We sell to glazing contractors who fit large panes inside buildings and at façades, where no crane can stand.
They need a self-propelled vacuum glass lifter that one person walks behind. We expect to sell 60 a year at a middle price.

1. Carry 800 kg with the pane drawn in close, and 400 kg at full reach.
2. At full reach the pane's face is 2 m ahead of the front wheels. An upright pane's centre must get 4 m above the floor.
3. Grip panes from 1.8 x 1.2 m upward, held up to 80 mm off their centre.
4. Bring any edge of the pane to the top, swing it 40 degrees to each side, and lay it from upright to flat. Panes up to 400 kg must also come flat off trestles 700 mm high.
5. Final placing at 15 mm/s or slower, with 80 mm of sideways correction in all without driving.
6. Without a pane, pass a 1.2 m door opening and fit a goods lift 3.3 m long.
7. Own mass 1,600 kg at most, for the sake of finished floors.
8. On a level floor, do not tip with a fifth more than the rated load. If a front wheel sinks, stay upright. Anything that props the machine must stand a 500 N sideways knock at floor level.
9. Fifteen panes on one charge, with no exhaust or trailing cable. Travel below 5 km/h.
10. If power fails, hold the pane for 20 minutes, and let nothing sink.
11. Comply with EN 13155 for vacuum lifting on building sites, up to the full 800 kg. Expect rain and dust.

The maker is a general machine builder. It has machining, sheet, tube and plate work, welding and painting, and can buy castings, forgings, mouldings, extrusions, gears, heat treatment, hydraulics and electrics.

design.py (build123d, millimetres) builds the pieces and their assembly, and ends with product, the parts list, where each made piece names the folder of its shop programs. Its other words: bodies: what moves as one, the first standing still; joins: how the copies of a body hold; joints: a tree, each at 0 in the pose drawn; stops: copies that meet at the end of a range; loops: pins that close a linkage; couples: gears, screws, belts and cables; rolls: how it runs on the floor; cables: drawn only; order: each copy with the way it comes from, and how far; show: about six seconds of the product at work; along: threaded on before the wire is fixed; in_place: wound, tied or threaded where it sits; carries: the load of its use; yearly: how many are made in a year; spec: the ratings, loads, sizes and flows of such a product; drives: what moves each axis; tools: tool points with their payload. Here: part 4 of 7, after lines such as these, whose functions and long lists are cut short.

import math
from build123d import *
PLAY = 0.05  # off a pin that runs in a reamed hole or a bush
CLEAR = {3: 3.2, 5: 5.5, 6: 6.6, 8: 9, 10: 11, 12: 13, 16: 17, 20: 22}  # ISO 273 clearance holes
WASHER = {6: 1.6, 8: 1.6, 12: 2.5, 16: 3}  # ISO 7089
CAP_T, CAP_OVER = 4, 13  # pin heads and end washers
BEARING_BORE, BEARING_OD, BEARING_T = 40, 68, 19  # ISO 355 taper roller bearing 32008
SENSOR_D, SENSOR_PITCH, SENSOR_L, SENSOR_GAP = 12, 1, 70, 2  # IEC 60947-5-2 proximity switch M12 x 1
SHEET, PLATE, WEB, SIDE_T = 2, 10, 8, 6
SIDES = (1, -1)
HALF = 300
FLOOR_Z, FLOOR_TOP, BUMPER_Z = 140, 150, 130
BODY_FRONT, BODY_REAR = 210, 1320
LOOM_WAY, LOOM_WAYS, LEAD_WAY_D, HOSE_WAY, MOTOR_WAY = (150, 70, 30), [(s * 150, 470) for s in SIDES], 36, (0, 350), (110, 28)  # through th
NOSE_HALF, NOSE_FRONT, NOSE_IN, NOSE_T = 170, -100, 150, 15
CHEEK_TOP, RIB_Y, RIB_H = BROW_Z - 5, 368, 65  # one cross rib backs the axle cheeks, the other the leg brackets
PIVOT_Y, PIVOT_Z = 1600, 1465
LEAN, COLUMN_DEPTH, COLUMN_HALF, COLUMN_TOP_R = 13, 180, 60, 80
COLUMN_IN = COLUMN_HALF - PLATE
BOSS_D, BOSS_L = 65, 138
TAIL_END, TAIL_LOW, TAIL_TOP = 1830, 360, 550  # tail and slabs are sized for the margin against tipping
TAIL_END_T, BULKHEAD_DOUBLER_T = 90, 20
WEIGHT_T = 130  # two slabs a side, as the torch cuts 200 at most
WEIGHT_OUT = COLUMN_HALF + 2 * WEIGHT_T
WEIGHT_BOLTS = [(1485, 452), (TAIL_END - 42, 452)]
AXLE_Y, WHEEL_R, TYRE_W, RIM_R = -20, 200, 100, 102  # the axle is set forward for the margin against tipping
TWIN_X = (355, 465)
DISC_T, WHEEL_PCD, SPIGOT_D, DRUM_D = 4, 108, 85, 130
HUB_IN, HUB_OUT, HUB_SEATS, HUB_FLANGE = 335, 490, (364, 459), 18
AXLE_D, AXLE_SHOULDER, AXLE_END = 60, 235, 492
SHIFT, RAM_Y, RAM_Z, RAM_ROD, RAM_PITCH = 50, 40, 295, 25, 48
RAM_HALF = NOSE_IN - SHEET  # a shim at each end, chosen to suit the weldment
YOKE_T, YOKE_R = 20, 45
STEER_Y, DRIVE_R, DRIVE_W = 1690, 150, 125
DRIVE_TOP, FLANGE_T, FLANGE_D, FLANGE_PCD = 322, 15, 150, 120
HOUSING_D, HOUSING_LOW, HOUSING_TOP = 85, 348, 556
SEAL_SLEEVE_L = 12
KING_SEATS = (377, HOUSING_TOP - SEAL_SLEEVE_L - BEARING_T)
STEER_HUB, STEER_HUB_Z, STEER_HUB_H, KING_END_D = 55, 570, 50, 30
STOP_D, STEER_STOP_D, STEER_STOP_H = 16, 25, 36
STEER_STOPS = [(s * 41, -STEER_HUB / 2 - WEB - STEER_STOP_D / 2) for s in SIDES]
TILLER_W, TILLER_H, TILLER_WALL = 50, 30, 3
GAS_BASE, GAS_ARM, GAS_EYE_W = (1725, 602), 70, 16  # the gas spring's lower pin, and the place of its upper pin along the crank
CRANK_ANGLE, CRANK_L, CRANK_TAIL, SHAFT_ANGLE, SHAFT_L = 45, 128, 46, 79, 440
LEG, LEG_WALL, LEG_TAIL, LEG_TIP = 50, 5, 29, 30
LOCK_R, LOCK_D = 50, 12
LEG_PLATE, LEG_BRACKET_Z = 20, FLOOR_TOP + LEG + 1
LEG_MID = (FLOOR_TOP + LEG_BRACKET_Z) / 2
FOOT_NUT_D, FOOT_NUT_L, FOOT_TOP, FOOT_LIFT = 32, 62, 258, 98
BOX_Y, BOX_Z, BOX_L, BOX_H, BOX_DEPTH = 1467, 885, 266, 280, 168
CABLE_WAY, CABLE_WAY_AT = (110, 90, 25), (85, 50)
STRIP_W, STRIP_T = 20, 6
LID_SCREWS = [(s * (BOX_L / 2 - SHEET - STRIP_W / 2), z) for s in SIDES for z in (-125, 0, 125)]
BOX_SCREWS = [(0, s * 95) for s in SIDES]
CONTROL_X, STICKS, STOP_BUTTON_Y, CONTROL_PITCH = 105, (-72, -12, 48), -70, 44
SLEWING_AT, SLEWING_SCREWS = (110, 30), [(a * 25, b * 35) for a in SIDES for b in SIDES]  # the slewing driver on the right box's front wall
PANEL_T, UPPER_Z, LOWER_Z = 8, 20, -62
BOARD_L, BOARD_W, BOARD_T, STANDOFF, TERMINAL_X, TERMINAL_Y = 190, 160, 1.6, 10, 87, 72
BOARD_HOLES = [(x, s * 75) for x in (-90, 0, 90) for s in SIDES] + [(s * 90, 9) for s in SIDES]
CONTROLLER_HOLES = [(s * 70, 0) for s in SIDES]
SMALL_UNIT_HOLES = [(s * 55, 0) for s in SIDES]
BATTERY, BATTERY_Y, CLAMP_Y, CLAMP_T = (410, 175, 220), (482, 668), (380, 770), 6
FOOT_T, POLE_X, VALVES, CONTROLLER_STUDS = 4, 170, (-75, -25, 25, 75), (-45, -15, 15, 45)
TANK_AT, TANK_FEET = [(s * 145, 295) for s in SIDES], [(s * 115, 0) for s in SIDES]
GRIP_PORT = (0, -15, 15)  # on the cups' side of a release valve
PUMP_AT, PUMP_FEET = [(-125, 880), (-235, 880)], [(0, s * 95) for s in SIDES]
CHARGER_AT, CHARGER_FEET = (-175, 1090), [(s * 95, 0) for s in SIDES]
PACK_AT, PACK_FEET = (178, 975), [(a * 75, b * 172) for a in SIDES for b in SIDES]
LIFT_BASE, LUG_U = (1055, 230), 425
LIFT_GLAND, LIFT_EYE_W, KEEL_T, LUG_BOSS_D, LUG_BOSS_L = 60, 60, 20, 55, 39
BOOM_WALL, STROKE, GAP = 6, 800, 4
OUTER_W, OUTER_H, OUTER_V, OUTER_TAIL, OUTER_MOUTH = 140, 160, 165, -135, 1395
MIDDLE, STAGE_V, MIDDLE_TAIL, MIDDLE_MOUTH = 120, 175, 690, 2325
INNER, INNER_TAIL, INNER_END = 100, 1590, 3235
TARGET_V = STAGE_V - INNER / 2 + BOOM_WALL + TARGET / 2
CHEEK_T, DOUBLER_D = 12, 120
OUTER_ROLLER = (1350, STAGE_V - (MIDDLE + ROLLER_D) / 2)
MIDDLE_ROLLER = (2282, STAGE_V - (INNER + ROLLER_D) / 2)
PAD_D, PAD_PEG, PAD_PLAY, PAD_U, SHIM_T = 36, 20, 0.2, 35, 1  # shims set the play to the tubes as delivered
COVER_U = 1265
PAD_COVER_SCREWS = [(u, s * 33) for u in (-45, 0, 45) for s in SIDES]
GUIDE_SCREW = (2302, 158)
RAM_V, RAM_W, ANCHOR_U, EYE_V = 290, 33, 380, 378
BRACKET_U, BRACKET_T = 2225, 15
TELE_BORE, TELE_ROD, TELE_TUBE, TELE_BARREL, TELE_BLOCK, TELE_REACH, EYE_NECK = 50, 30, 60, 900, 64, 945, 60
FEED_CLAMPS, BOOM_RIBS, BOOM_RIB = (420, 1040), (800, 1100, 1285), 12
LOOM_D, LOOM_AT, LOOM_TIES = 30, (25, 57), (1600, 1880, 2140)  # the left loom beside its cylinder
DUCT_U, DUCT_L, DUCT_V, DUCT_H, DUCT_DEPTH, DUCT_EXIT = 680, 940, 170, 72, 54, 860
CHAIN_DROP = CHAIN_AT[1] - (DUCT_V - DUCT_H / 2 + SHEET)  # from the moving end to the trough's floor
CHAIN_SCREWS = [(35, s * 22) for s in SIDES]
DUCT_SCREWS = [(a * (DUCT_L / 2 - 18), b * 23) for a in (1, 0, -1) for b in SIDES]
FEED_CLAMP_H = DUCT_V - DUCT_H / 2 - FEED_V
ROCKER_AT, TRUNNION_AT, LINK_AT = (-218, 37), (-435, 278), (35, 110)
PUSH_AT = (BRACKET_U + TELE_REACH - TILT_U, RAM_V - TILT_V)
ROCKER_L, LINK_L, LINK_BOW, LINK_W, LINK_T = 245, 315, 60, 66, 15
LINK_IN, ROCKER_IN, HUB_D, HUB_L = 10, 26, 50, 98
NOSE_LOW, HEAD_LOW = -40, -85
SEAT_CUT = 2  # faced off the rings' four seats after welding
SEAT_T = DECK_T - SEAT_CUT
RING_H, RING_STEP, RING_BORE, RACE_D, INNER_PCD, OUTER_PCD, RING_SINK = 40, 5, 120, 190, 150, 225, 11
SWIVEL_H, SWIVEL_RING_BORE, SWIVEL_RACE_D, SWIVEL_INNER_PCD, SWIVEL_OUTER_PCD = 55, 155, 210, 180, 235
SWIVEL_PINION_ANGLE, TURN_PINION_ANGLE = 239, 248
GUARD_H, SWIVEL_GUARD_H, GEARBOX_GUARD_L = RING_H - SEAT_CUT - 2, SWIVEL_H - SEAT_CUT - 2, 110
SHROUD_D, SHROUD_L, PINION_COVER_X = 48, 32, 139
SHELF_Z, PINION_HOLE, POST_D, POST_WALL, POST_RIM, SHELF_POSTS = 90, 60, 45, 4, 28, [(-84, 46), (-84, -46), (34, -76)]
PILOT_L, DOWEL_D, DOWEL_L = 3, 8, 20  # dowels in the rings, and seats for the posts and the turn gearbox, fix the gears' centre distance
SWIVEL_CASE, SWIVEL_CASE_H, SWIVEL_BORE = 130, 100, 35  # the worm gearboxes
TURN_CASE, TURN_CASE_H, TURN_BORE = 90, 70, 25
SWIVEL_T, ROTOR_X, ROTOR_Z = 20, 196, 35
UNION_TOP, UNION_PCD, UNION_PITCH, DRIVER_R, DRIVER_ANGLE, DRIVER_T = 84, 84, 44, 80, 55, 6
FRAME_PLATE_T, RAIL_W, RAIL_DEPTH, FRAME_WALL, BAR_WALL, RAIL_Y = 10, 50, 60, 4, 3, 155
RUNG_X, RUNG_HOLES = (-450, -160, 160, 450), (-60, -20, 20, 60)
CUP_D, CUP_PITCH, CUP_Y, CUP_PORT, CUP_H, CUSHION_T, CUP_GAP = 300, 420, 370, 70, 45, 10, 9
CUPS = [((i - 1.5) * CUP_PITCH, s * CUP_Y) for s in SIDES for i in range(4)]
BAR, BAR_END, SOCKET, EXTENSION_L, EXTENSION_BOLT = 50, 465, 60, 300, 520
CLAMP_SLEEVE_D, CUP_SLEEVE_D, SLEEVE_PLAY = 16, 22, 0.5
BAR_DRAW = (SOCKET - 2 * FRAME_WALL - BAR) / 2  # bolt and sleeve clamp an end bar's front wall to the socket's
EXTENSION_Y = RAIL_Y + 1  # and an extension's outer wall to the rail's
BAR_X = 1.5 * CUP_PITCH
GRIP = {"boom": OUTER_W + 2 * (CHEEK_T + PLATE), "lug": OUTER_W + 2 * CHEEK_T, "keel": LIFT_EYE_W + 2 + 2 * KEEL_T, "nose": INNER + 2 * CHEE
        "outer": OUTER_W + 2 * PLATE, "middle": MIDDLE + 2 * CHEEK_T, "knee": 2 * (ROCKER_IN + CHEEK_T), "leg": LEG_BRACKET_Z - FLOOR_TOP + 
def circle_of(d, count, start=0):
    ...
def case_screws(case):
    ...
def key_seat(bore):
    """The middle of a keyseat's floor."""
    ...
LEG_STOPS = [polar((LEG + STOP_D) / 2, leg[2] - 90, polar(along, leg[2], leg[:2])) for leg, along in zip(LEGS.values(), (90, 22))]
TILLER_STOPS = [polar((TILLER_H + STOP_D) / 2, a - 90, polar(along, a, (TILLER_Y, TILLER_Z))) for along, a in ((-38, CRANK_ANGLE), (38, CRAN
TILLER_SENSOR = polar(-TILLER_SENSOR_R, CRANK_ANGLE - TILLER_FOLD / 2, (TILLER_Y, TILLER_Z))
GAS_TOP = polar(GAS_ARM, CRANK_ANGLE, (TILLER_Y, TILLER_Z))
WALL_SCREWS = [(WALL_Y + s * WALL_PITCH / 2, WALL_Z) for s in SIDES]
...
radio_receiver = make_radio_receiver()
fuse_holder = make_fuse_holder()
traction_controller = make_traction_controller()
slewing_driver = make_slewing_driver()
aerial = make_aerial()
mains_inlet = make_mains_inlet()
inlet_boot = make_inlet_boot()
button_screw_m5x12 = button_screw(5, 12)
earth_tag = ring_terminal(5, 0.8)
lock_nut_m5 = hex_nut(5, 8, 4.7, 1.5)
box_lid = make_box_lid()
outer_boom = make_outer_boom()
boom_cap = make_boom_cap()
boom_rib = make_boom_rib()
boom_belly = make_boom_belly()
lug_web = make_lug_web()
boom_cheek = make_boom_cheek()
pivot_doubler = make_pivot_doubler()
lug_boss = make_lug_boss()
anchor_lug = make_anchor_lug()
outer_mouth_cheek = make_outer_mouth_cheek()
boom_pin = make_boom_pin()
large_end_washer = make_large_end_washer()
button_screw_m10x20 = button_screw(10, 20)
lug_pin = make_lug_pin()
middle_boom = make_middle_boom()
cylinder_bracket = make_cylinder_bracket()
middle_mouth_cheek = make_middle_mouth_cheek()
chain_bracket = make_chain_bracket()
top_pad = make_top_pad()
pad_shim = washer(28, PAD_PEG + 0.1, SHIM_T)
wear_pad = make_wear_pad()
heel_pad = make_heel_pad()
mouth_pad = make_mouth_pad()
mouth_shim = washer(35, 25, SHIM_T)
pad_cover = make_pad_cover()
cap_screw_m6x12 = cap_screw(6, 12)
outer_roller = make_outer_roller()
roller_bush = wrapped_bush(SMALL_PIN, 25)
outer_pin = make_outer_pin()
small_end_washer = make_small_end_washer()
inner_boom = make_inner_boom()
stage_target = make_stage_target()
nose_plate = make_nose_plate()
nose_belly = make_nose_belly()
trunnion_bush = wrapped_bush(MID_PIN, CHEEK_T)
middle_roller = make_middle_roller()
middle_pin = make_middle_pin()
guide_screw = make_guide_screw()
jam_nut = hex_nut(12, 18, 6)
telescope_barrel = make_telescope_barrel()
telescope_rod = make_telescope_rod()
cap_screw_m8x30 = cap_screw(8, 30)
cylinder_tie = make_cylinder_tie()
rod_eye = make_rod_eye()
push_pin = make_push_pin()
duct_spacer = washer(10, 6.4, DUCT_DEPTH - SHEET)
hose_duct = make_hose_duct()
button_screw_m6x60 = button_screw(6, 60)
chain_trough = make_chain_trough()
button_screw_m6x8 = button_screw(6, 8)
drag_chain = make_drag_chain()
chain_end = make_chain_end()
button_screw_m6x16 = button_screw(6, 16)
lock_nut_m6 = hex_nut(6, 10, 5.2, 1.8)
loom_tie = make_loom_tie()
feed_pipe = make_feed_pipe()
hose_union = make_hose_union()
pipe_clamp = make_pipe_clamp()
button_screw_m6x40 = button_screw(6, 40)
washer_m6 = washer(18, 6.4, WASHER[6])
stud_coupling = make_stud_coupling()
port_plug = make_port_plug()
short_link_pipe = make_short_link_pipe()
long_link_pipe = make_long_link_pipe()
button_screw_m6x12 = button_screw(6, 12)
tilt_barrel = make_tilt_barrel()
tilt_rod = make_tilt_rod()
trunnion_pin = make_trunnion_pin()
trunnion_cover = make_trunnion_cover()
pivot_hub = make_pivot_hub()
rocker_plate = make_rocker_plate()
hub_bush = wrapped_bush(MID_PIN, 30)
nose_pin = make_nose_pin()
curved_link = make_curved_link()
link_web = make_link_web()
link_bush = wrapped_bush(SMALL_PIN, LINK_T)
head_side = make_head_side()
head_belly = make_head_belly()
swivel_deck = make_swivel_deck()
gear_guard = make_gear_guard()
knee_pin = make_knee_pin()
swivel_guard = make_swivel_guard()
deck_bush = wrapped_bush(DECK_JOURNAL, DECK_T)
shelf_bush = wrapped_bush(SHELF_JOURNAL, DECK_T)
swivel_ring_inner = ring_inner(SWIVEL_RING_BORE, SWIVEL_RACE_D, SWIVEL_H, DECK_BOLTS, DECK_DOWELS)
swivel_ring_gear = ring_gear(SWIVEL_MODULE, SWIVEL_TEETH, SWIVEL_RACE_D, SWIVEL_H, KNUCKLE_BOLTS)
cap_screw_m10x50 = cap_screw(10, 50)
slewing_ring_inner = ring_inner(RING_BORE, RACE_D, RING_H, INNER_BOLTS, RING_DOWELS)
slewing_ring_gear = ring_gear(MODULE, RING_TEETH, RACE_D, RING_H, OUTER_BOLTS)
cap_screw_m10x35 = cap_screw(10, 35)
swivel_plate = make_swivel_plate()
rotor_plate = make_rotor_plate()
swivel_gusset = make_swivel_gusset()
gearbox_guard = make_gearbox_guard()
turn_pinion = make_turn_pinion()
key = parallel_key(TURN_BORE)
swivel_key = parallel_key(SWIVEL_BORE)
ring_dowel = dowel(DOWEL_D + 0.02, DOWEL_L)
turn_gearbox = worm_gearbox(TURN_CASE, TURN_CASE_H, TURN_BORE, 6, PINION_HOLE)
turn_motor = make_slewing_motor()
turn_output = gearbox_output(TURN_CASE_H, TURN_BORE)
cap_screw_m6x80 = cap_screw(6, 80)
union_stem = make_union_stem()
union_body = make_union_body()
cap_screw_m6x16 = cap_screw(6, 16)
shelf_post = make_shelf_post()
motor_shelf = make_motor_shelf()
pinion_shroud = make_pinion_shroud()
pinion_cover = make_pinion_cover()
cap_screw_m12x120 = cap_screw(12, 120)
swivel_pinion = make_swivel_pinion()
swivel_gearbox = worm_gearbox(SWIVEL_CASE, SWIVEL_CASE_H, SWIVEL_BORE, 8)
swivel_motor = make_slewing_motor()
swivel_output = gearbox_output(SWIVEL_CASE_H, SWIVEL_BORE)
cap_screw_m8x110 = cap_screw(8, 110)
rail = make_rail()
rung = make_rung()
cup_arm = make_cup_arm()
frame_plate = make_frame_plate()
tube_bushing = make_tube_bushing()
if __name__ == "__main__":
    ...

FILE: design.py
    driver_spacer = washer(16, 8.4, UNION_TOP - RING_H - FRAME_PLATE_T)
    union_driver = make_union_driver()
    cap_screw_m8x50 = cap_screw(8, 50)
    extension = make_extension()
    bar_socket = make_bar_socket()
    bolt_m10x70 = hex_bolt(10, 70)
    rail_sleeve = washer(CLAMP_SLEEVE_D, 10.5, 45)
    lock_nut_m10 = hex_nut(10, 16, 8.4, 3)
    end_bar = make_end_bar()
    bolt_m10x80 = hex_bolt(10, 80)
    socket_sleeve = washer(CLAMP_SLEEVE_D, 10.5, 55)
    cup_sleeve = washer(CUP_SLEEVE_D, 16.2, BAR + CUP_GAP)
    tube_plug = make_tube_plug()
    cup_cushion = make_cup_cushion()
    cup_back = make_cup_back()
    cup_pad = make_cup_pad()
    washer_m16 = washer(30, CLEAR[16], WASHER[16])
    bolt_m16x80 = hex_bolt(16, 80)
    cup_valve = make_cup_valve()
    banjo_screw = make_banjo_screw()
    front_leg = make_front_leg()
    foot_nut = make_foot_nut()
    leg_cap = make_leg_cap()
    screw_foot = make_screw_foot()
    knob_nut = hex_nut(20, 30, 10)
    foot_knob = make_foot_knob()
    lock_pin = make_lock_pin()
    rear_leg = make_rear_leg()
    leg_pin = make_leg_pin()
    hood_top = make_hood_top()
    hood_bevel_left = make_hood_bevel_left()
    hood_bevel_right = make_hood_bevel_right()
    hood_skirt = make_hood_skirt()
    hood_front = make_hood_front()
    slot_trim = make_slot_trim()
    front_cover = make_front_cover()
    cover_side = make_cover_side()

    assembly = Compound(children=[
        # Chassis
        Pos(0, 0, FLOOR_Z) * floor,  # Floor-1
        SIDE * pair(COLUMN_IN, PLATE)[0] * column_side,  # Column side-1
        COLUMN * Pos(0, 0, -70) * column_web,  # Column web-1
        Pos(0, TAIL_END - TAIL_END_T / 2, 0) * tail_end,  # Tail end-1
        SIDE * Pos(0, 0, -COLUMN_IN) * tail_core,  # Tail core-1
        SIDE * pair(COLUMN_IN, PLATE)[1] * column_side,  # Column side-2
        SIDE * Pos(PIVOT_Y, PIVOT_Z) * pivot_boss,  # Pivot boss-1
        *[SIDE * Pos(*p) * weight_tie for p in WEIGHT_BOLTS],  # Weight tie
        KING * Pos(0, 0, TAIL_TOP - PLATE) * tail_top,  # Tail top-1
        KING * Pos(0, 0, TAIL_LOW) * tail_bottom,  # Tail bottom-1
        KING * steering_housing,  # Steering housing-1
        *[KING * Pos(*p, TAIL_TOP + STEER_STOP_H / 2) * steering_stop for p in STEER_STOPS],  # Steering stop
        REAR_WALL * rear_bulkhead,  # Rear bulkhead-1
        REAR_WALL * Pos(0, 0, WEB) * bulkhead_doubler,  # Bulkhead doubler-1
        *[SIDE * p * keel for p in pair(LIFT_EYE_W / 2 + 1, KEEL_T)],  # Keel
        *[Pos(0, sum(BATTERY_Y) / 2, FLOOR_TOP) * Rot(0, 0, a) * battery_stop for a in (0, 180)],  # Battery stop
        FRONT_WALL * front_bulkhead,  # Front bulkhead-1
        *[SIDE * p * side_plate for p in pair(HALF - SIDE_T, SIDE_T)],  # Side plate
        *[SIDE * p * axle_cheek for p in pair(NOSE_IN, NOSE_T)],  # Axle cheek
        AXLE * axle_sleeve,  # Axle sleeve-1
        Pos(0, NOSE_FRONT + PLATE, 0) * CROSS * bumper,  # Bumper-1
        Pos(0, RIB_Y, FLOOR_TOP) * CROSS * cross_rib,  # Cross rib-1
        Pos(0, BODY_FRONT + PLATE, CHEEK_TOP - WEB) * cross_rib,  # Cross rib-2
        *[Pos(0, 0, z) * leg_bracket for z in (FLOOR_TOP - LEG_PLATE, LEG_BRACKET_Z)],  # Leg bracket
        *[Pos(0, 0, z) * Rot(0, 180, 0) * leg_bracket for z in (FLOOR_TOP, LEG_BRACKET_Z + LEG_PLATE)],  # Leg bracket
        *[Pos(0, LEG_STOPS[0][1]) * Rot(0, 0, a) * Pos(0, PLATE / 2) * CROSS * leg_web for a in (0, 180)],  # Leg web
        *[Pos(s * x, y, LEG_MID) * leg_stop for x, y in LEG_STOPS for s in SIDES],  # Leg stop
        *[AXLE * p * axle_bush for p in inward(NOSE_HALF)],  # Axle bush
        *[BOOM * p * boom_bush for p in inward(BOSS_L / 2)],  # Boom bush
        *[REAR_WALL * Pos(*p) * loom_grommet for p in LOOM_WAYS],  # Loom grommet
        REAR_WALL * Pos(*MOTOR_WAY) * lead_grommet,  # Lead grommet-1
        FRONT_WALL * Pos(*HOSE_WAY) * lead_grommet,  # Lead grommet-2
        # Front axle, side shift and wheels
        AXLE * axle,  # Axle-1
        Pos(0, RAM_Y, RAM_Z) * shift_barrel,  # Shift barrel-1
        Pos(0, RAM_Y, RAM_Z) * shift_rod,  # Shift rod-1
        *[SIDE * Pos(RAM_Y, RAM_Z) * p * ram_shim for p in pair(RAM_HALF, SHEET)],  # Ram shim
        *[SIDE * p * button_screw_m8x30 for s in SIDES for p in outward(NOSE_IN + NOSE_T, (RAM_Y + s * RAM_PITCH / 2, RAM_Z))],  # Button screw M8x30
        *[AXLE * p * shift_yoke for p in pair(AXLE_SHOULDER, YOKE_T)],  # Shift yoke
        *[SIDE * p * bolt_m10x35 for p in outward(AXLE_SHOULDER + YOKE_T, (RAM_Y, RAM_Z))],  # Bolt M10x35
        *[facing((s * (AXLE_SHOULDER + YOKE_T / 2), AXLE_Y + PLAY / 2 - YOKE_R, WHEEL_R), -Y) * yoke_set_screw for s in SIDES],  # Yoke set screw
        HUBS[0] * wheel_hub,  # Wheel hub-1
        HUBS[0] * Pos(0, 0, HUB_SEATS[0]) * FLIP * bearing_cup,  # Bearing cup-1

        HUBS[0] * Pos(0, 0, HUB_SEATS[1]) * bearing_cup,  # Bearing cup-2
        HUBS[0] * Pos(0, 0, HUB_SEATS[0]) * FLIP * bearing_cone,  # Bearing cone-1
        HUBS[0] * Pos(0, 0, HUB_IN + 1) * shaft_seal,  # Shaft seal-1
        HUBS[0] * Pos(0, 0, TWIN_X[0]) * rim,  # Rim-1
        HUBS[0] * Pos(0, 0, TWIN_X[0]) * tyre,  # Tyre-1
        HUBS[0] * Pos(0, 0, TWIN_X[1]) * rim,  # Rim-2
        HUBS[0] * Pos(0, 0, TWIN_X[1]) * tyre,  # Tyre-2
        *[HUBS[0] * Pos(*p, TWIN_X[0] - DISC_T / 2) * FLIP * bolt_m10x20 for p in circle_of(WHEEL_PCD, 5)],  # Bolt M10x20
        *[HUBS[0] * Pos(*p, TWIN_X[1] + DISC_T / 2) * bolt_m10x20 for p in circle_of(WHEEL_PCD, 5)],  # Bolt M10x20
        HUBS[0] * Pos(0, 0, HUB_SEATS[1]) * bearing_cone,  # Bearing cone-2
        HUBS[0] * Pos(0, 0, HUB_SEATS[1] + BEARING_T) * bearing_nut,  # Bearing nut-1
        HUBS[0] * Pos(0, 0, HUB_OUT) * hub_cap,  # Hub cap-1
        HUBS[1] * wheel_hub,  # Wheel hub-2
        HUBS[1] * Pos(0, 0, HUB_SEATS[0]) * FLIP * bearing_cup,  # Bearing cup-3
        HUBS[1] * Pos(0, 0, HUB_SEATS[1]) * bearing_cup,  # Bearing cup-4
        HUBS[1] * Pos(0, 0, HUB_SEATS[0]) * FLIP * bearing_cone,  # Bearing cone-3
        HUBS[1] * Pos(0, 0, HUB_IN + 1) * shaft_seal,  # Shaft seal-2
        HUBS[1] * Pos(0, 0, TWIN_X[0]) * rim,  # Rim-3
        HUBS[1] * Pos(0, 0, TWIN_X[0]) * tyre,  # Tyre-3
        HUBS[1] * Pos(0, 0, TWIN_X[1]) * rim,  # Rim-4
        HUBS[1] * Pos(0, 0, TWIN_X[1]) * tyre,  # Tyre-4
        *[HUBS[1] * Pos(*p, TWIN_X[0] - DISC_T / 2) * FLIP * bolt_m10x20 for p in circle_of(WHEEL_PCD, 5)],  # Bolt M10x20
        *[HUBS[1] * Pos(*p, TWIN_X[1] + DISC_T / 2) * bolt_m10x20 for p in circle_of(WHEEL_PCD, 5)],  # Bolt M10x20
        HUBS[1] * Pos(0, 0, HUB_SEATS[1]) * bearing_cone,  # Bearing cone-4
        HUBS[1] * Pos(0, 0, HUB_SEATS[1] + BEARING_T) * bearing_nut,  # Bearing nut-2
        HUBS[1] * Pos(0, 0, HUB_OUT) * hub_cap,  # Hub cap-2
        # Drive wheel, steering and tiller
        KING * Pos(0, 0, KING_SEATS[0]) * FLIP * bearing_cup,  # Bearing cup-5
        KING * Pos(0, 0, KING_SEATS[1]) * bearing_cup,  # Bearing cup-6
        KING * Pos(0, 0, KING_SEATS[0]) * FLIP * bearing_cone,  # Bearing cone-5
        KING * Pos(0, 0, HOUSING_LOW + 1) * shaft_seal,  # Shaft seal-3
        KING * kingpin,  # Kingpin-1
        KING * Pos(0, 0, DRIVE_TOP) * kingpin_flange,  # Kingpin flange-1
        KING * Pos(0, 0, DRIVE_R) * drive_housing,  # Drive housing-1
        SIDE * Pos(STEER_Y, DRIVE_R, 150) * drive_brake,  # Drive brake-1
        SIDE * Pos(STEER_Y, DRIVE_R) * drive_wheel,  # Drive wheel-1
        *[KING * Pos(*p, DRIVE_TOP + FLANGE_T) * bolt_m10x30 for p in circle_of(FLANGE_PCD, 6)],  # Bolt M10x30
        KING * Pos(0, 0, KING_SEATS[1]) * bearing_cone,  # Bearing cone-6
        KING * Pos(0, 0, HOUSING_TOP - SEAL_SLEEVE_L) * seal_sleeve,  # Seal sleeve-1
        KING * Pos(0, 0, HOUSING_TOP - 1) * FLIP * shaft_seal,  # Shaft seal-4
        KING * Pos(0, 0, HOUSING_TOP) * bearing_nut,  # Bearing nut-3
        KING * Pos(0, 0, STEER_HUB_Z) * steering_hub,  # Steering hub-1
        *[SIDE * p * tiller_clevis for p in pair(STEER_HUB / 2, WEB)],  # Tiller clevis
        *[SIDE * Pos(*p) * tiller_stop for p in TILLER_STOPS],  # Tiller stop
        KING * facing((0, STEER_HUB / 2, STEER_HUB_Z + STEER_HUB_H / 2), -Y) * cross_pin,  # Cross pin-1
        CRANK * tiller_crank,  # Tiller crank-1
        CRANK * Pos(GAS_ARM, 0) * crank_boss,  # Crank boss-1
        SHAFT * tiller_shaft,  # Tiller shaft-1
        SHAFT * Pos(SHAFT_L, 0) * tiller_head,  # Tiller head-1
        SHAFT * Pos(SHAFT_L, 0) * belly_button,  # Belly button-1
        *[SHAFT * p * button_screw_m8x20 for p in outward(TILLER_W / 2, (SHAFT_L - 25, 0))],  # Button screw M8x20
        CRANK * Pos(0, 0, TILLER_WALL - TILLER_W / 2) * tiller_spacer,  # Tiller spacer-1
        *[CRANK * p * friction_washer for p in outward(TILLER_W / 2)],  # Friction washer
        CRANK * CLEVIS_FACES[0] * cap_screw_m12x90,  # Cap screw M12x90-1
        CRANK * CLEVIS_FACES[1] * washer_m12,  # Washer M12-1
        CRANK * CLEVIS_FACES[1] * Pos(0, 0, WASHER[12]) * lock_nut_m12,  # Lock nut M12-1
        GAS_SPRING * gas_spring_tube,  # Gas spring tube-1
        GAS_SPRING * Pos(math.dist(GAS_BASE, GAS_TOP), 0) * gas_spring_rod,  # Gas spring rod-1
        *[SIDE * Pos(*p) * CLEVIS_FACES[0] * shoulder_screw for p in (GAS_BASE, GAS_TOP)],  # Shoulder screw
        TILLER_SWITCH * proximity_switch,  # Proximity switch-1
        SIDE * Pos(*TILLER_SENSOR) * CLEVIS_FACES[1] * sensor_nut,  # Sensor nut-1
        # Lift cylinder and what stands under the hood
        LIFT_RAM * lift_barrel,  # Lift barrel-1
        LIFT_RAM * Pos(LIFT_LENGTH, 0) * lift_rod,  # Lift rod-1
        SIDE * Pos(*LIFT_BASE) * keel_pin,  # Keel pin-1
        SIDE * Pos(*LIFT_BASE) * Pos(0, 0, GRIP["keel"] / 2) * end_washer,  # End washer-1
        SIDE * Pos(*LIFT_BASE) * Pos(0, 0, GRIP["keel"] / 2 + CAP_T) * bolt_m10x20,  # Bolt M10x20-21
        *[Pos(*p, FLOOR_TOP) * vacuum_tank for p in TANK_AT],  # Vacuum tank
        *[Pos(*p, FLOOR_TOP + 132) * release_valve for p in TANK_AT],  # Release valve
        *[Pos(*p, FLOOR_TOP + 132) * facing(GRIP_PORT, -Y) * grip_switch for p in TANK_AT],  # Grip switch
        *[Pos(*p, FLOOR_TOP) * vacuum_pump for p in PUMP_AT],  # Vacuum pump
        *[Pos(x, y - 50, FLOOR_TOP + 105) * vacuum_filter for x, y in PUMP_AT],  # Vacuum filter
        Pos(*CHARGER_AT, FLOOR_TOP) * charger,  # Charger-1
        Pos(*PACK_AT, FLOOR_TOP) * power_pack,  # Power pack-1
        *[Pos(*p, FLOOR_TOP + FOOT_T) * cap_screw_m8x16 for p in UNIT_SCREWS],  # Cap screw M8x16
        *[Pos(0, y, FLOOR_TOP) * battery for y in BATTERY_Y],  # Battery
        *[Pos(0, y, FLOOR_Z) * FLIP * clamp_rod for y in CLAMP_Y],  # Clamp rod
        Pos(0, 0, FLOOR_TOP + BATTERY[2]) * battery_clamp,  # Battery clamp-1
        *[Pos(0, y, FLOOR_TOP + BATTERY[2] + CLAMP_T) * lock_nut_m8 for y in CLAMP_Y],  # Lock nut M8
        Pos(*PLUS) * terminal_fuse,  # Terminal fuse-1
        Pos(*PLUS) * Pos(0, 0, FOOT_T) * cap_screw_m8x16,  # Cap screw M8x16-15
        *[Pos(*p) * Rot(0, 0, a) * battery_lug for p, a in zip((MINUS, *LINK_POLES), (90, 90, -90))],  # Battery lug
        *[Pos(*p) * Pos(0, 0, 2) * cap_screw_m8x12 for p in (MINUS, *LINK_POLES)],  # Cap screw M8x12
        LEFT_WALL * pump_contactor,  # Pump contactor-1
        RIGHT_WALL * valve_bank,  # Valve bank-1
        *[SIDE * p * button_screw_m8x16 for at in WALL_SCREWS for p in outward(HALF, at)],  # Button screw M8x16
        # Counterweights
        *[SIDE * p * counterweight for p in pair(COLUMN_HALF, WEIGHT_T)],  # Counterweight
        *[SIDE * p * counterweight for p in pair(COLUMN_HALF + WEIGHT_T, WEIGHT_T)],  # Counterweight
        *[SIDE * p * weight_washer for at in WEIGHT_BOLTS for p in outward(WEIGHT_OUT, at)],  # Weight washer
        *[SIDE * p * bolt_m20x300 for at in WEIGHT_BOLTS for p in outward(WEIGHT_OUT + CAP_T, at)],  # Bolt M20x300
        # Equipment boxes
        BOXES[0] * box_shell,  # Box shell-1
        *[BACKS[0] * Pos(x, 0, BOX_DEPTH - STRIP_T) * lid_strip for x, z in LID_SCREWS if z == 0],  # Lid strip
        BOXES[0] * Pos(0, 0, -BOX_H / 2) * left_box_bottom,  # Left box bottom-1
        BOXES[0] * Pos(0, 0, BOX_H / 2 - SHEET) * joystick_panel,  # Joystick panel-1
        *[p * joystick for p in STICK_SEATS],  # Joystick
        *[p * Pos(s * CONTROL_PITCH / 2, 0, SHEET) * button_screw_m5x10 for p in STICK_SEATS for s in SIDES],  # Button screw M5x10
        DIAL_SEATS[0] * grip_lamp,  # Grip lamp-1
        DIAL_SEATS[2] * key_switch,  # Key switch-1
        DIAL_SEATS[1] * grip_button,  # Grip button-1
        DIAL_SEATS[3] * release_button,  # Release button-1
        *[p * Pos(0, 0, -SHEET) * FLIP * panel_nut for p in DIAL_SEATS[:4]],  # Panel nut
        Pos((COLUMN_HALF + CABLE_WAY_AT[0]), BOX_Y + CABLE_WAY_AT[1], BOX_Z - BOX_H / 2) * edge_grommet,  # Edge grommet-1
        BACKS[0] * Pos(0, 0, SHEET) * mounting_panel,  # Mounting panel-1
        *[BACKS[0] * Pos(*p, SHEET + PANEL_T) * washer_m8 for p in BOX_SCREWS],  # Washer M8
        *[BACKS[0] * Pos(*p, SHEET + PANEL_T + WASHER[8]) * cap_screw_m8x20 for p in BOX_SCREWS],  # Cap screw M8x20
        BOXES[1] * right_box_shell,  # Right box shell-1
        *[BACKS[1] * Pos(x, 0, BOX_DEPTH - STRIP_T) * lid_strip for x, z in LID_SCREWS if z == 0],  # Lid strip
        BOXES[1] * Pos(0, 0, BOX_H / 2 - SHEET) * right_box_bottom,  # Right box bottom-1
        BOXES[1] * Pos(0, 0, -BOX_H / 2) * stop_panel,  # Stop panel-1
        STOP_SEAT * stop_switch,  # Stop switch-1
        *[STOP_SEAT * Pos(s * CONTROL_PITCH / 2, 0, SHEET) * button_screw_m5x10 for s in SIDES],  # Button screw M5x10
        STOP_SEAT * Pos(0, 0, 14) * stop_knob,  # Stop knob-1
        *[p * vacuum_gauge for p in DIAL_SEATS[4:6]],  # Vacuum gauge
        DIAL_SEATS[6] * alarm,  # Alarm-1
        DIAL_SEATS[7] * release_button,  # Release button-2
        *[p * Pos(0, 0, -SHEET) * FLIP * panel_nut for p in DIAL_SEATS[4:]],  # Panel nut
        Pos(-(COLUMN_HALF + CABLE_WAY_AT[0]), BOX_Y + CABLE_WAY_AT[1], BOX_Z - BOX_H / 2) * edge_grommet,  # Edge grommet-2
        BACKS[1] * Pos(0, 0, SHEET) * mounting_panel,  # Mounting panel-2
        *[BACKS[1] * Pos(*p, SHEET + PANEL_T) * washer_m8 for p in BOX_SCREWS],  # Washer M8
        *[BACKS[1] * Pos(*p, SHEET + PANEL_T + WASHER[8]) * cap_screw_m8x20 for p in BOX_SCREWS],  # Cap screw M8x20
        *[BOARD * Pos(*p, -STANDOFF) * standoff for p in BOARD_HOLES],  # Standoff
        BOARD * relay_board,  # Relay board-1
        *[BOARD * Pos(*p, BOARD_T) * cap_screw_m3x6 for p in BOARD_HOLES],  # Cap screw M3x6
        RECEIVER * radio_receiver,  # Radio receiver-1
        RIGHT_PANEL * Pos(0, LOWER_Z) * fuse_holder,  # Fuse holder-1
        RIGHT_PANEL * Pos(0, UPPER_Z) * traction_controller,  # Traction controller-1
        *[RECEIVER * Pos(*p, -SHEET) * FLIP * button_screw_m5x10 for p in SMALL_UNIT_HOLES],  # Button screw M5x10
        *[RIGHT_PANEL * Pos(x, LOWER_Z, FOOT_T) * button_screw_m5x10 for x, _ in SMALL_UNIT_HOLES],  # Button screw M5x10
        *[RIGHT_PANEL * Pos(x, UPPER_Z, FOOT_T) * button_screw_m5x10 for x, _ in CONTROLLER_HOLES],  # Button screw M5x10
        AERIAL_SEAT * FLIP * aerial,  # Aerial-1
        AERIAL_SEAT * Pos(0, 0, SHEET) * panel_nut,  # Panel nut-9
        INLET_SEAT * FLIP * mains_inlet,  # Mains inlet-1
        INLET_SEAT * FLIP * inlet_boot,  # Inlet boot-1
        EARTH_SEAT * FLIP * button_screw_m5x12,  # Button screw M5x12-1
        EARTH_SEAT * Pos(0, 0, SHEET) * earth_tag,  # Earth tag-1
        EARTH_SEAT * Pos(0, 0, SHEET + 0.8) * lock_nut_m5,  # Lock nut M5-1
        *[back * Pos(0, 0, BOX_DEPTH) * box_lid for back in BACKS],  # Box lid
        *[back * Pos(*p, BOX_DEPTH + SHEET) * button_screw_m5x10 for back in BACKS for p in LID_SCREWS],  # Button screw M5x10
        SLEWING * slewing_driver,  # Slewing driver-1
        *[SLEWING * Pos(*p, -SHEET) * FLIP * button_screw_m5x10 for p in SLEWING_SCREWS],  # Button screw M5x10
        # Outer boom
        BOOM * Pos(0, OUTER_V) * outer_boom,  # Outer boom-1
        BOOM * Pos(OUTER_TAIL - CAP_T, OUTER_V) * SIDE * boom_cap,  # Boom cap-1
        *[BOOM * p * boom_cheek for p in pair(OUTER_W / 2, CHEEK_T)],  # Boom cheek
        *[BOOM * p * pivot_doubler for p in pair(OUTER_W / 2 + CHEEK_T, PLATE)],  # Pivot doubler
        *[BOOM * p * lug_boss for p in inward(OUTER_W / 2, (LUG_U, 0))],  # Lug boss
        *[BOOM * p * anchor_lug for p in pair(OUTER_W / 2, PLATE)],  # Anchor lug
        *[BOOM * p * outer_mouth_cheek for p in pair(OUTER_W / 2, PLATE)],  # Outer mouth cheek
        *[BOOM * Pos(u, OUTER_V - OUTER_H / 2) * CROSS * boom_rib for u in BOOM_RIBS],  # Boom rib
        BOOM * Pos(256, OUTER_V + OUTER_H / 2 + CAP_T) * CROSS * boom_rib,  # Boom rib-4
        BOOM * Pos(250, 60) * CROSS * boom_belly,  # Boom belly-1
        BOOM * Pos(LUG_U + 50, OUTER_V - OUTER_H / 2) * SIDE * lug_web,  # Lug web-1
        BOOM * FLIP * boom_pin,  # Boom pin-1
        BOOM * FLIP * Pos(0, 0, GRIP["boom"] / 2) * large_end_washer,  # Large end washer-1
        BOOM * FLIP * Pos(0, 0, GRIP["boom"] / 2 + CAP_T) * button_screw_m10x20,  # Button screw M10x20-1
        BOOM * Pos(LUG_U, 0) * FLIP * lug_pin,  # Lug pin-1
        BOOM * Pos(LUG_U, 0) * FLIP * Pos(0, 0, GRIP["lug"] / 2) * end_washer,  # End washer-2
        BOOM * Pos(LUG_U, 0) * FLIP * Pos(0, 0, GRIP["lug"] / 2 + CAP_T) * button_screw_m10x20,  # Button screw M10x20-2
        # Middle stage
        MIDDLE_STAGE * middle_boom,  # Middle boom-1
        BOOM * Pos(BRACKET_U, RAM_V) * SIDE * cylinder_bracket,  # Cylinder bracket-1
        *[BOOM * p * middle_mouth_cheek for p in pair(MIDDLE / 2, CHEEK_T)],  # Middle mouth cheek
        CHAIN * FLIP * chain_bracket,  # Chain bracket-1
        *[MIDDLE_STAGE * seat.location * top_pad for seat in top_pad_seats(MIDDLE)],  # Top pad
        *[MIDDLE_STAGE * seat.location * pad_shim for seat in pad_seats(MIDDLE)],  # Pad shim
        *[MIDDLE_STAGE * seat.offset(SHIM_T).location * wear_pad for seat in pad_seats(MIDDLE)[:2]],  # Wear pad
        MIDDLE_STAGE * pad_seats(MIDDLE)[2].offset(SHIM_T).location * heel_pad,  # Heel pad-1
        *[BOOM * p * mouth_pad for p in inward(OUTER_W / 2 - SHIM_T, (COVER_U, STAGE_V))],  # Mouth pad
        *[BOOM * p * mouth_shim for p in inward(OUTER_W / 2, (COVER_U, STAGE_V))],  # Mouth shim
        *[BOOM * p * pad_cover for p in outward(OUTER_W / 2, (COVER_U, STAGE_V))],  # Pad cover
        *[BOOM * Pos(COVER_U, STAGE_V) * p * cap_screw_m6x12 for at in PAD_COVER_SCREWS for p in outward(OUTER_W / 2 + BOOM_WALL, at)],  # Cap screw M6x12
        BOOM * Pos(*OUTER_ROLLER) * outer_roller,  # Outer roller-1
        *[BOOM * p * roller_bush for p in inward((OUTER_W - 1) / 2, OUTER_ROLLER)],  # Roller bush
        BOOM * Pos(*OUTER_ROLLER) * FLIP * outer_pin,  # Outer pin-1
        BOOM * Pos(*OUTER_ROLLER) * FLIP * Pos(0, 0, GRIP["outer"] / 2) * small_end_washer,  # Small end washer-1
        BOOM * Pos(*OUTER_ROLLER) * FLIP * Pos(0, 0, GRIP["outer"] / 2 + CAP_T) * button_screw_m10x20,  # Button screw M10x20-3
        # Inner stage and nose
        INNER_STAGE * inner_boom,  # Inner boom-1
        BOOM * Pos(INNER_TAIL, TARGET_V) * stage_target,  # Stage target-1
        *[NOSE * p * nose_plate for p in pair(INNER / 2, CHEEK_T)],  # Nose plate
        NOSE * Pos(-320, NOSE_LOW + WEB + 4) * CROSS * nose_belly,  # Nose belly-1
        *[NOSE * Pos(*TRUNNION_AT) * p * trunnion_bush for p in pair(INNER / 2, CHEEK_T)],  # Trunnion bush
        *[INNER_STAGE * seat.location * top_pad for seat in top_pad_seats(INNER)],  # Top pad
        *[INNER_STAGE * seat.location * pad_shim for seat in pad_seats(INNER)],  # Pad shim
        *[INNER_STAGE * seat.offset(SHIM_T).location * wear_pad for seat in pad_seats(INNER)],  # Wear pad
        BOOM * Pos(*MIDDLE_ROLLER) * middle_roller,  # Middle roller-1
        *[BOOM * p * roller_bush for p in inward((MIDDLE - 1) / 2, MIDDLE_ROLLER)],  # Roller bush
        BOOM * Pos(*MIDDLE_ROLLER) * FLIP * middle_pin,  # Middle pin-1
        BOOM * Pos(*MIDDLE_ROLLER) * FLIP * Pos(0, 0, GRIP["middle"] / 2) * small_end_washer,  # Small end washer-2
        BOOM * Pos(*MIDDLE_ROLLER) * FLIP * Pos(0, 0, GRIP["middle"] / 2 + CAP_T) * button_screw_m10x20,  # Button screw M10x20-4
        *[BOOM * p * guide_screw for p in outward(INNER / 2 + PAD_PLAY, GUIDE_SCREW)],  # Guide screw
        *[BOOM * p * jam_nut for p in outward(MIDDLE / 2 + CHEEK_T, GUIDE_SCREW)],  # Jam nut
        # Telescope cylinders and hose ducts
        TELE_RAMS[0] * telescope_barrel,  # Telescope barrel-1
        TELE_RAMS[0] * telescope_rod,  # Telescope rod-1
        TELE_RAMS[1] * telescope_barrel,  # Telescope barrel-2
        TELE_RAMS[1] * telescope_rod,  # Telescope rod-2
        *[BOOM * Pos(BRACKET_U + BRACKET_T, RAM_V) * SIDE * Pos(*p) * cap_screw_m8x30 for p in RAM_SCREWS if p[1] < RAM_W],  # Cap screw M8x30
        *[BOOM * Pos(BRACKET_U + BRACKET_T, RAM_V) * SIDE * Pos(*p) * cap_screw_m8x30 for p in RAM_SCREWS if p[1] > RAM_W],  # Cap screw M8x30
        BOOM * Pos(BRACKET_U - TELE_BARREL - BRACKET_T, RAM_V) * SIDE * cylinder_tie,  # Cylinder tie-1
        *[BOOM * Pos(BRACKET_U - TELE_BARREL - BRACKET_T, RAM_V) * SIDE * Pos(*p) * FLIP * cap_screw_m8x30 for p in RAM_SCREWS],  # Cap screw M8x30
        TELE_RAMS[0] * Pos(TELE_REACH, 0) * rod_eye,  # Rod eye-1
        TELE_RAMS[1] * Pos(TELE_REACH, 0) * rod_eye,  # Rod eye-2
        *[BOOM * Pos(ANCHOR_U, v) * FLIP * outer_pin for v in (RAM_V, EYE_V)],  # Outer pin
        *[BOOM * Pos(ANCHOR_U, v) * FLIP * Pos(0, 0, GRIP["outer"] / 2) * small_end_washer for v in (RAM_V, EYE_V)],  # Small end washer
        *[BOOM * Pos(ANCHOR_U, v) * FLIP * Pos(0, 0, GRIP["outer"] / 2 + CAP_T) * button_screw_m10x20 for v in (RAM_V, EYE_V)],  # Button screw M10x20
        NOSE * Pos(*PUSH_AT) * FLIP * push_pin,  # Push pin-1
        NOSE * Pos(*PUSH_AT) * FLIP * Pos(0, 0, GRIP["nose"] / 2) * small_end_washer,  # Small end washer-5
        NOSE * Pos(*PUSH_AT) * FLIP * Pos(0, 0, GRIP["nose"] / 2 + CAP_T) * button_screw_m10x20,  # Button screw M10x20-7
        *[DUCT * Pos(*p) * duct_spacer for p in DUCT_SCREWS],  # Duct spacer
        DUCT * hose_duct,  # Hose duct-1
        *[DUCT * Pos(*p, DUCT_DEPTH) * button_screw_m6x60 for p in DUCT_SCREWS],  # Button screw M6x60
        TROUGH * chain_trough,  # Chain trough-1
        *[TROUGH * Pos(*p, SHEET) * button_screw_m6x8 for p in DUCT_SCREWS],  # Button screw M6x8
        CHAIN * drag_chain,  # Drag chain-1
        *[CHAIN * Pos(*p, 3) * button_screw_m6x12 for p in CHAIN_SCREWS],  # Button screw M6x12
        CHAIN * chain_end,  # Chain end-1
        *[CHAIN * Pos(*p, 3 - CHAIN_DROP) * button_screw_m6x16 for p in ANCHOR_SCREWS],  # Button screw M6x16
        *[CHAIN * Pos(*p, -SHEET - CHAIN_DROP) * FLIP * lock_nut_m6 for p in ANCHOR_SCREWS],  # Lock nut M6
        *[TELE_RAMS[0] * Pos(BRACKET_U - TELE_BARREL - u, 0) * loom_tie for u in LOOM_TIES],  # Loom tie
        *[p * feed_pipe for p in FEEDS],  # Feed pipe
        *[p * hose_union for p in FEED_ENDS],  # Hose union
        *[p * half * pipe_clamp for half in outward(0) for p in FEED_SEATS],  # Pipe clamp
        *[p * Pos(0, 0, FEED_CLAMP_H + SHEET) * button_screw_m6x40 for p in FEED_SEATS],  # Button screw M6x40
        *[p * FLIP * Pos(0, 0, FEED_CLAMP_H) * washer_m6 for p in FEED_SEATS],  # Washer M6
        *[p * FLIP * Pos(0, 0, FEED_CLAMP_H + WASHER[6]) * lock_nut_m6 for p in FEED_SEATS],  # Lock nut M6
        *[ram * facing(p, Y) * stud_coupling for p in TELE_TOPS for ram in TELE_RAMS],  # Stud coupling
        *[p * stud_coupling for p in TELE_FEEDS],  # Stud coupling
        *[TELE_RAMS[0] * facing(p, -X) * port_plug for p in TELE_INLETS],  # Port plug
        LINK_PIPES[0] * short_link_pipe,  # Short link pipe-1
        LINK_PIPES[1] * long_link_pipe,  # Long link pipe-1
        # Tilt linkage
        TILT_RAM * tilt_barrel,  # Tilt barrel-1
        TILT_RAM * Pos(TILT_LENGTH, 0) * tilt_rod,  # Tilt rod-1
        *[TILT_RAM * p * trunnion_pin for p in outward(INNER / 2 - 1)],  # Trunnion pin
        *[NOSE * p * trunnion_cover for p in outward(INNER / 2 + CHEEK_T, TRUNNION_AT)],  # Trunnion cover
        *[NOSE * p * Pos(*at, CAP_T) * cap_screw_m6x12 for p in outward(INNER / 2 + CHEEK_T, TRUNNION_AT) for at in TRUNNION_SCREWS],  # Cap screw M6x12
        ROCKER * pivot_hub,  # Pivot hub-1
        *[ROCKER * p * rocker_plate for p in pair(ROCKER_IN, CHEEK_T)],  # Rocker plate
        *[ROCKER * p * hub_bush for p in inward(HUB_L / 2)],  # Hub bush
        NOSE * Pos(*ROCKER_AT) * FLIP * nose_pin,  # Nose pin-1
        NOSE * Pos(*ROCKER_AT) * FLIP * Pos(0, 0, GRIP["nose"] / 2) * end_washer,  # End washer-3
        NOSE * Pos(*ROCKER_AT) * FLIP * Pos(0, 0, GRIP["nose"] / 2 + CAP_T) * button_screw_m10x20,  # Button screw M10x20-8
        LINK * pair(LINK_IN, LINK_T)[0] * curved_link,  # Curved link-1
        LINK * Pos(0, 0, -LINK_IN) * link_web,  # Link web-1
        LINK * pair(LINK_IN, LINK_T)[1] * curved_link,  # Curved link-2
        *[LINK * Pos(x, 0) * p * link_bush for x in (0, LINK_L) for p in pair(LINK_IN, LINK_T)],  # Link bush
        # Head bracket and swivel
        HEAD * pivot_hub,  # Pivot hub-2
        *[HEAD * p * head_side for p in pair(ROCKER_IN, CHEEK_T)],  # Head side
        HEAD * Pos(82, HEAD_LOW + WEB + 3) * CROSS * head_belly,  # Head belly-1
        DECK * Pos(0, 0, -SEAT_T) * swivel_deck,  # Swivel deck-1
        DECK * Pos(0, 0, SEAT_CUT) * Rot(0, 0, SWIVEL_PINION_ANGLE) * swivel_guard,  # Swivel guard-1
        DECK * Pos(*SWIVEL_PINION_AT, -SEAT_T) * deck_bush,  # Deck bush-1
        *[HEAD * p * hub_bush for p in inward(HUB_L / 2)],  # Hub bush
        NOSE * FLIP * nose_pin,  # Nose pin-2
        NOSE * FLIP * Pos(0, 0, GRIP["nose"] / 2) * end_washer,  # End washer-4
        NOSE * FLIP * Pos(0, 0, GRIP["nose"] / 2 + CAP_T) * button_screw_m10x20,  # Button screw M10x20-9
        LINK * FLIP * knee_pin,  # Knee pin-1
        LINK * FLIP * Pos(0, 0, GRIP["knee"] / 2) * small_end_washer,  # Small end washer-6
        LINK * FLIP * Pos(0, 0, GRIP["knee"] / 2 + CAP_T) * button_screw_m10x20,  # Button screw M10x20-10
        HEAD * Pos(*LINK_AT) * knee_pin,  # Knee pin-2
        HEAD * Pos(*LINK_AT) * Pos(0, 0, GRIP["knee"] / 2) * small_end_washer,  # Small end washer-7
        HEAD * Pos(*LINK_AT) * Pos(0, 0, GRIP["knee"] / 2 + CAP_T) * button_screw_m10x20,  # Button screw M10x20-11

        *[place * Pos(*p, -DOWEL_L / 2) * ring_dowel for place, dowels in ((DECK, DECK_DOWELS), (ROTOR, RING_DOWELS)) for p in dowels],  # Ring dowel
        *[DECK * Pos(*p, SWIVEL_H - SENSOR_GAP) * proximity_switch for p in SWIVEL_LIMITS],  # Proximity switch
        *[DECK * Pos(*p) * sensor_nut for p in SWIVEL_LIMITS],  # Sensor nut
        BOOM_SWITCH * proximity_switch,  # Proximity switch-4
        BOOM * Pos(OUTER_TAIL - CAP_T, TARGET_V) * SIDE * FLIP * sensor_nut,  # Sensor nut-4
        DECK * swivel_ring_inner,  # Swivel ring inner-1
        KNUCKLE * swivel_ring_gear,  # Swivel ring gear-1
        *[DECK * Pos(*p, SWIVEL_H - RING_STEP - RING_SINK) * cap_screw_m10x50 for p in DECK_BOLTS],  # Cap screw M10x50
        KNUCKLE * Pos(0, 0, SWIVEL_H - SEAT_CUT) * swivel_plate,  # Swivel plate-1
        ROTOR * Pos(0, 0, -SEAT_T) * rotor_plate,  # Rotor plate-1
        *[KNUCKLE * Pos(ROTOR_X - SEAT_T, 0, SWIVEL_H + SWIVEL_T) * CROSS * p * swivel_gusset for p in pair(84, CHEEK_T)],  # Swivel gusset
        ROTOR * Pos(0, 0, SEAT_CUT) * Rot(0, 0, TURN_PINION_ANGLE) * gear_guard,  # Gear guard-1
        ROTOR * Pos(0, 0, SEAT_CUT + GUARD_H) * gearbox_guard,  # Gearbox guard-1
        ROTOR * slewing_ring_inner,  # Slewing ring inner-1
        ROTOR * slewing_ring_gear,  # Slewing ring gear-1
        *[ROTOR * Pos(*p, RING_H - RING_STEP - RING_SINK) * cap_screw_m10x35 for p in INNER_BOLTS],  # Cap screw M10x35
        PINIONS[1] * turn_pinion,  # Turn pinion-1
        PINIONS[1] * Pos(*key_seat(TURN_BORE)) * key,  # Key-1
        GEARBOXES[1] * turn_gearbox,  # Turn gearbox-1
        MOTORS[1] * turn_motor,  # Turn motor-1
        PINIONS[1] * turn_output,  # Turn output-1
        PINIONS[1] * Pos(0, 0, TURN_CASE_H) * small_end_washer,  # Small end washer-8
        PINIONS[1] * Pos(0, 0, TURN_CASE_H + CAP_T) * button_screw_m10x20,  # Button screw M10x20-12
        *[GEARBOXES[1] * Pos(*p, TURN_CASE_H) * cap_screw_m6x80 for p in case_screws(TURN_CASE)],  # Cap screw M6x80
        ROTOR * union_stem,  # Union stem-1
        DRIVER * union_body,  # Union body-1
        *[ROTOR * Pos(*p, 6) * cap_screw_m6x16 for p in circle_of(UNION_PCD, 3)],  # Cap screw M6x16
        *[KNUCKLE * Pos(*p, SWIVEL_H + SWIVEL_T) * bolt_m10x35 for p in KNUCKLE_BOLTS],  # Bolt M10x35
        *[DECK * Pos(*p) * shelf_post for p in DECK_POSTS],  # Shelf post
        DECK * Pos(*SWIVEL_PINION_AT, SHELF_Z) * motor_shelf,  # Motor shelf-1
        DECK * Pos(*SWIVEL_PINION_AT, SHELF_Z) * shelf_bush,  # Shelf bush-1
        DECK * Pos(*SWIVEL_PINION_AT, SHELF_Z - SHROUD_L) * pinion_shroud,  # Pinion shroud-1
        DECK * Rot(0, 0, SWIVEL_PINION_ANGLE) * Pos(0, 0, SHELF_Z - SHROUD_L - SHEET) * pinion_cover,  # Pinion cover-1
        *[SWIVEL_DRIVE * Pos(*p) * cap_screw_m12x120 for p in SHELF_POSTS],  # Cap screw M12x120
        PINIONS[0] * swivel_pinion,  # Swivel pinion-1
        PINIONS[0] * Pos(*key_seat(SWIVEL_BORE)) * swivel_key,  # Swivel key-1
        GEARBOXES[0] * swivel_gearbox,  # Swivel gearbox-1
        MOTORS[0] * swivel_motor,  # Swivel motor-1
        PINIONS[0] * swivel_output,  # Swivel output-1
        PINIONS[0] * Pos(0, 0, SWIVEL_CASE_H) * end_washer,  # End washer-5
        PINIONS[0] * Pos(0, 0, SWIVEL_CASE_H + CAP_T) * button_screw_m10x20,  # Button screw M10x20-13
        *[GEARBOXES[0] * Pos(*p, SWIVEL_CASE_H) * cap_screw_m8x110 for p in case_screws(SWIVEL_CASE)],  # Cap screw M8x110
        # Cup frame
        FRAME * Pos(0, RAIL_Y) * rail,  # Rail-1
        *[FRAME * Pos(x, 0) * Rot(0, 0, 90) * rung for x in RUNG_X],  # Rung
        FRAME * Pos(0, -RAIL_Y) * FLIP * rail,  # Rail-2
        *[FRAME * Pos(a * CUP_PITCH / 2, b * (RAIL_Y + RAIL_W / 2)) * Rot(0, 0, b * 90) * cup_arm for a in SIDES for b in SIDES],  # Cup arm
        ROTOR * Pos(0, 0, RING_H - SEAT_CUT) * frame_plate,  # Frame plate-1
        *[FRAME * facing((x + s * RAIL_W / 2, y, 0), s * X) * tube_bushing for x in RUNG_X for y in RUNG_HOLES for s in SIDES if abs(x) == RUNG_X[2] or abs(y) == RUNG_HOLES[2]],  # Tube bushing
        *[ROTOR * Pos(*p, RING_H + FRAME_PLATE_T) * bolt_m10x30 for p in OUTER_BOLTS],  # Bolt M10x30
        *[DRIVER * Pos(s * DRIVER_R, 0, RING_H + FRAME_PLATE_T) * driver_spacer for s in SIDES],  # Driver spacer
        DRIVER * Pos(0, 0, UNION_TOP) * union_driver,  # Union driver-1
        *[DRIVER * Pos(s * DRIVER_R, 0, UNION_TOP + DRIVER_T) * cap_screw_m8x50 for s in SIDES],  # Cap screw M8x50
        *[DRIVER * Pos(s * UNION_PITCH / 2, 0, UNION_TOP + DRIVER_T) * cap_screw_m6x16 for s in SIDES],  # Cap screw M6x16
        FRAME_ENDS[0] * Pos(BAR_X - SOCKET / 2, EXTENSION_Y) * extension,  # Extension-1
        FRAME_ENDS[0] * Pos(BAR_X, EXTENSION_Y, -BAR_DRAW) * Rot(0, 0, 90) * bar_socket,  # Bar socket-1
        FRAME_ENDS[0] * Pos(BAR_X - SOCKET / 2, -EXTENSION_Y) * FLIP * extension,  # Extension-2
        FRAME_ENDS[0] * Pos(BAR_X, -EXTENSION_Y, -BAR_DRAW) * Rot(0, 0, 90) * bar_socket,  # Bar socket-2
        FRAME_ENDS[1] * Pos(BAR_X - SOCKET / 2, EXTENSION_Y) * extension,  # Extension-3
        FRAME_ENDS[1] * Pos(BAR_X, EXTENSION_Y, -BAR_DRAW) * Rot(0, 0, 90) * bar_socket,  # Bar socket-3
        FRAME_ENDS[1] * Pos(BAR_X - SOCKET / 2, -EXTENSION_Y) * FLIP * extension,  # Extension-4
        FRAME_ENDS[1] * Pos(BAR_X, -EXTENSION_Y, -BAR_DRAW) * Rot(0, 0, 90) * bar_socket,  # Bar socket-4
        *[p * bolt_m10x70 for p in RAIL_BOLTS],  # Bolt M10x70
        *[p * FLIP * Pos(0, 0, FRAME_WALL + BAR_WALL) * rail_sleeve for p in RAIL_BOLTS],  # Rail sleeve
        *[p * FLIP * Pos(0, 0, RAIL_W + 2) * lock_nut_m10 for p in RAIL_BOLTS],  # Lock nut M10
        *[end * Pos(BAR_X, 0) * Rot(0, 0, 90) * end_bar for end in FRAME_ENDS],  # End bar
        *[p * bolt_m10x80 for p in SOCKET_BOLTS],  # Bolt M10x80
        *[p * FLIP * Pos(0, 0, FRAME_WALL + BAR_WALL) * socket_sleeve for p in SOCKET_BOLTS],  # Socket sleeve
        *[p * FLIP * Pos(0, 0, SOCKET + 2) * lock_nut_m10 for p in SOCKET_BOLTS],  # Lock nut M10
        *[p * FLIP * cup_sleeve for p in CUP_SEATS],  # Cup sleeve
        *[FRAME * facing((x, math.copysign(BAR_END, y), 0), Y * y) * tube_plug for x, y in CUPS],  # Tube plug
        *[p * Pos(0, 0, -CUP_GAP) * cup_cushion for p in CUP_SEATS],  # Cup cushion
        *[p * cup_back for p in CUP_SEATS],  # Cup back
        *[p * cup_pad for p in CUP_SEATS],  # Cup pad
        *[p * FLIP * Pos(0, 0, CUP_GAP + BAR) * washer_m16 for p in CUP_SEATS],  # Washer M16
        *[p * FLIP * Pos(0, 0, CUP_GAP + BAR + WASHER[16]) * bolt_m16x80 for p in CUP_SEATS],  # Bolt M16x80
        *[p * cup_valve for p in CUP_VALVES],  # Cup valve
        *[p * banjo_screw for p in CUP_VALVES],  # Banjo screw
        # Legs
        LEG_ROOTS[0] * front_leg,  # Front leg-1
        LEG_ENDS[0] * foot_nut,  # Foot nut-1
        LEG_ENDS[0] * Pos(LEG_TIP, 0) * SIDE * leg_cap,  # Leg cap-1
        FEET[0] * screw_foot,  # Screw foot-1
        FEET[0] * Pos(0, 0, FOOT_TOP - 20) * FLIP * knob_nut,  # Knob nut-1
        FEET[0] * Pos(0, 0, FOOT_TOP) * foot_knob,  # Foot knob-1
        LEG_ROOTS[0] * Pos(LOCK_R, 0, LEG / 2 + 1 + LEG_PLATE) * lock_pin,  # Lock pin-1
        LEG_ROOTS[1] * front_leg,  # Front leg-2
        LEG_ENDS[1] * foot_nut,  # Foot nut-2
        LEG_ENDS[1] * Pos(LEG_TIP, 0) * SIDE * leg_cap,  # Leg cap-2
        FEET[1] * screw_foot,  # Screw foot-2
        FEET[1] * Pos(0, 0, FOOT_TOP - 20) * FLIP * knob_nut,  # Knob nut-2
        FEET[1] * Pos(0, 0, FOOT_TOP) * foot_knob,  # Foot knob-2
        LEG_ROOTS[1] * Pos(LOCK_R, 0, LEG / 2 + 1 + LEG_PLATE) * lock_pin,  # Lock pin-2
        LEG_ROOTS[2] * rear_leg,  # Rear leg-1
        LEG_ENDS[2] * foot_nut,  # Foot nut-3
        LEG_ENDS[2] * Pos(LEG_TIP, 0) * SIDE * leg_cap,  # Leg cap-3
        FEET[2] * screw_foot,  # Screw foot-3
        FEET[2] * Pos(0, 0, FOOT_TOP - 20) * FLIP * knob_nut,  # Knob nut-3
        FEET[2] * Pos(0, 0, FOOT_TOP) * foot_knob,  # Foot knob-3
        LEG_ROOTS[2] * Pos(LOCK_R, 0, LEG / 2 + 1 + LEG_PLATE) * lock_pin,  # Lock pin-3
        LEG_ROOTS[3] * rear_leg,  # Rear leg-2
        LEG_ENDS[3] * foot_nut,  # Foot nut-4
        LEG_ENDS[3] * Pos(LEG_TIP, 0) * SIDE * leg_cap,  # Leg cap-4
        FEET[3] * screw_foot,  # Screw foot-4
        FEET[3] * Pos(0, 0, FOOT_TOP - 20) * FLIP * knob_nut,  # Knob nut-4
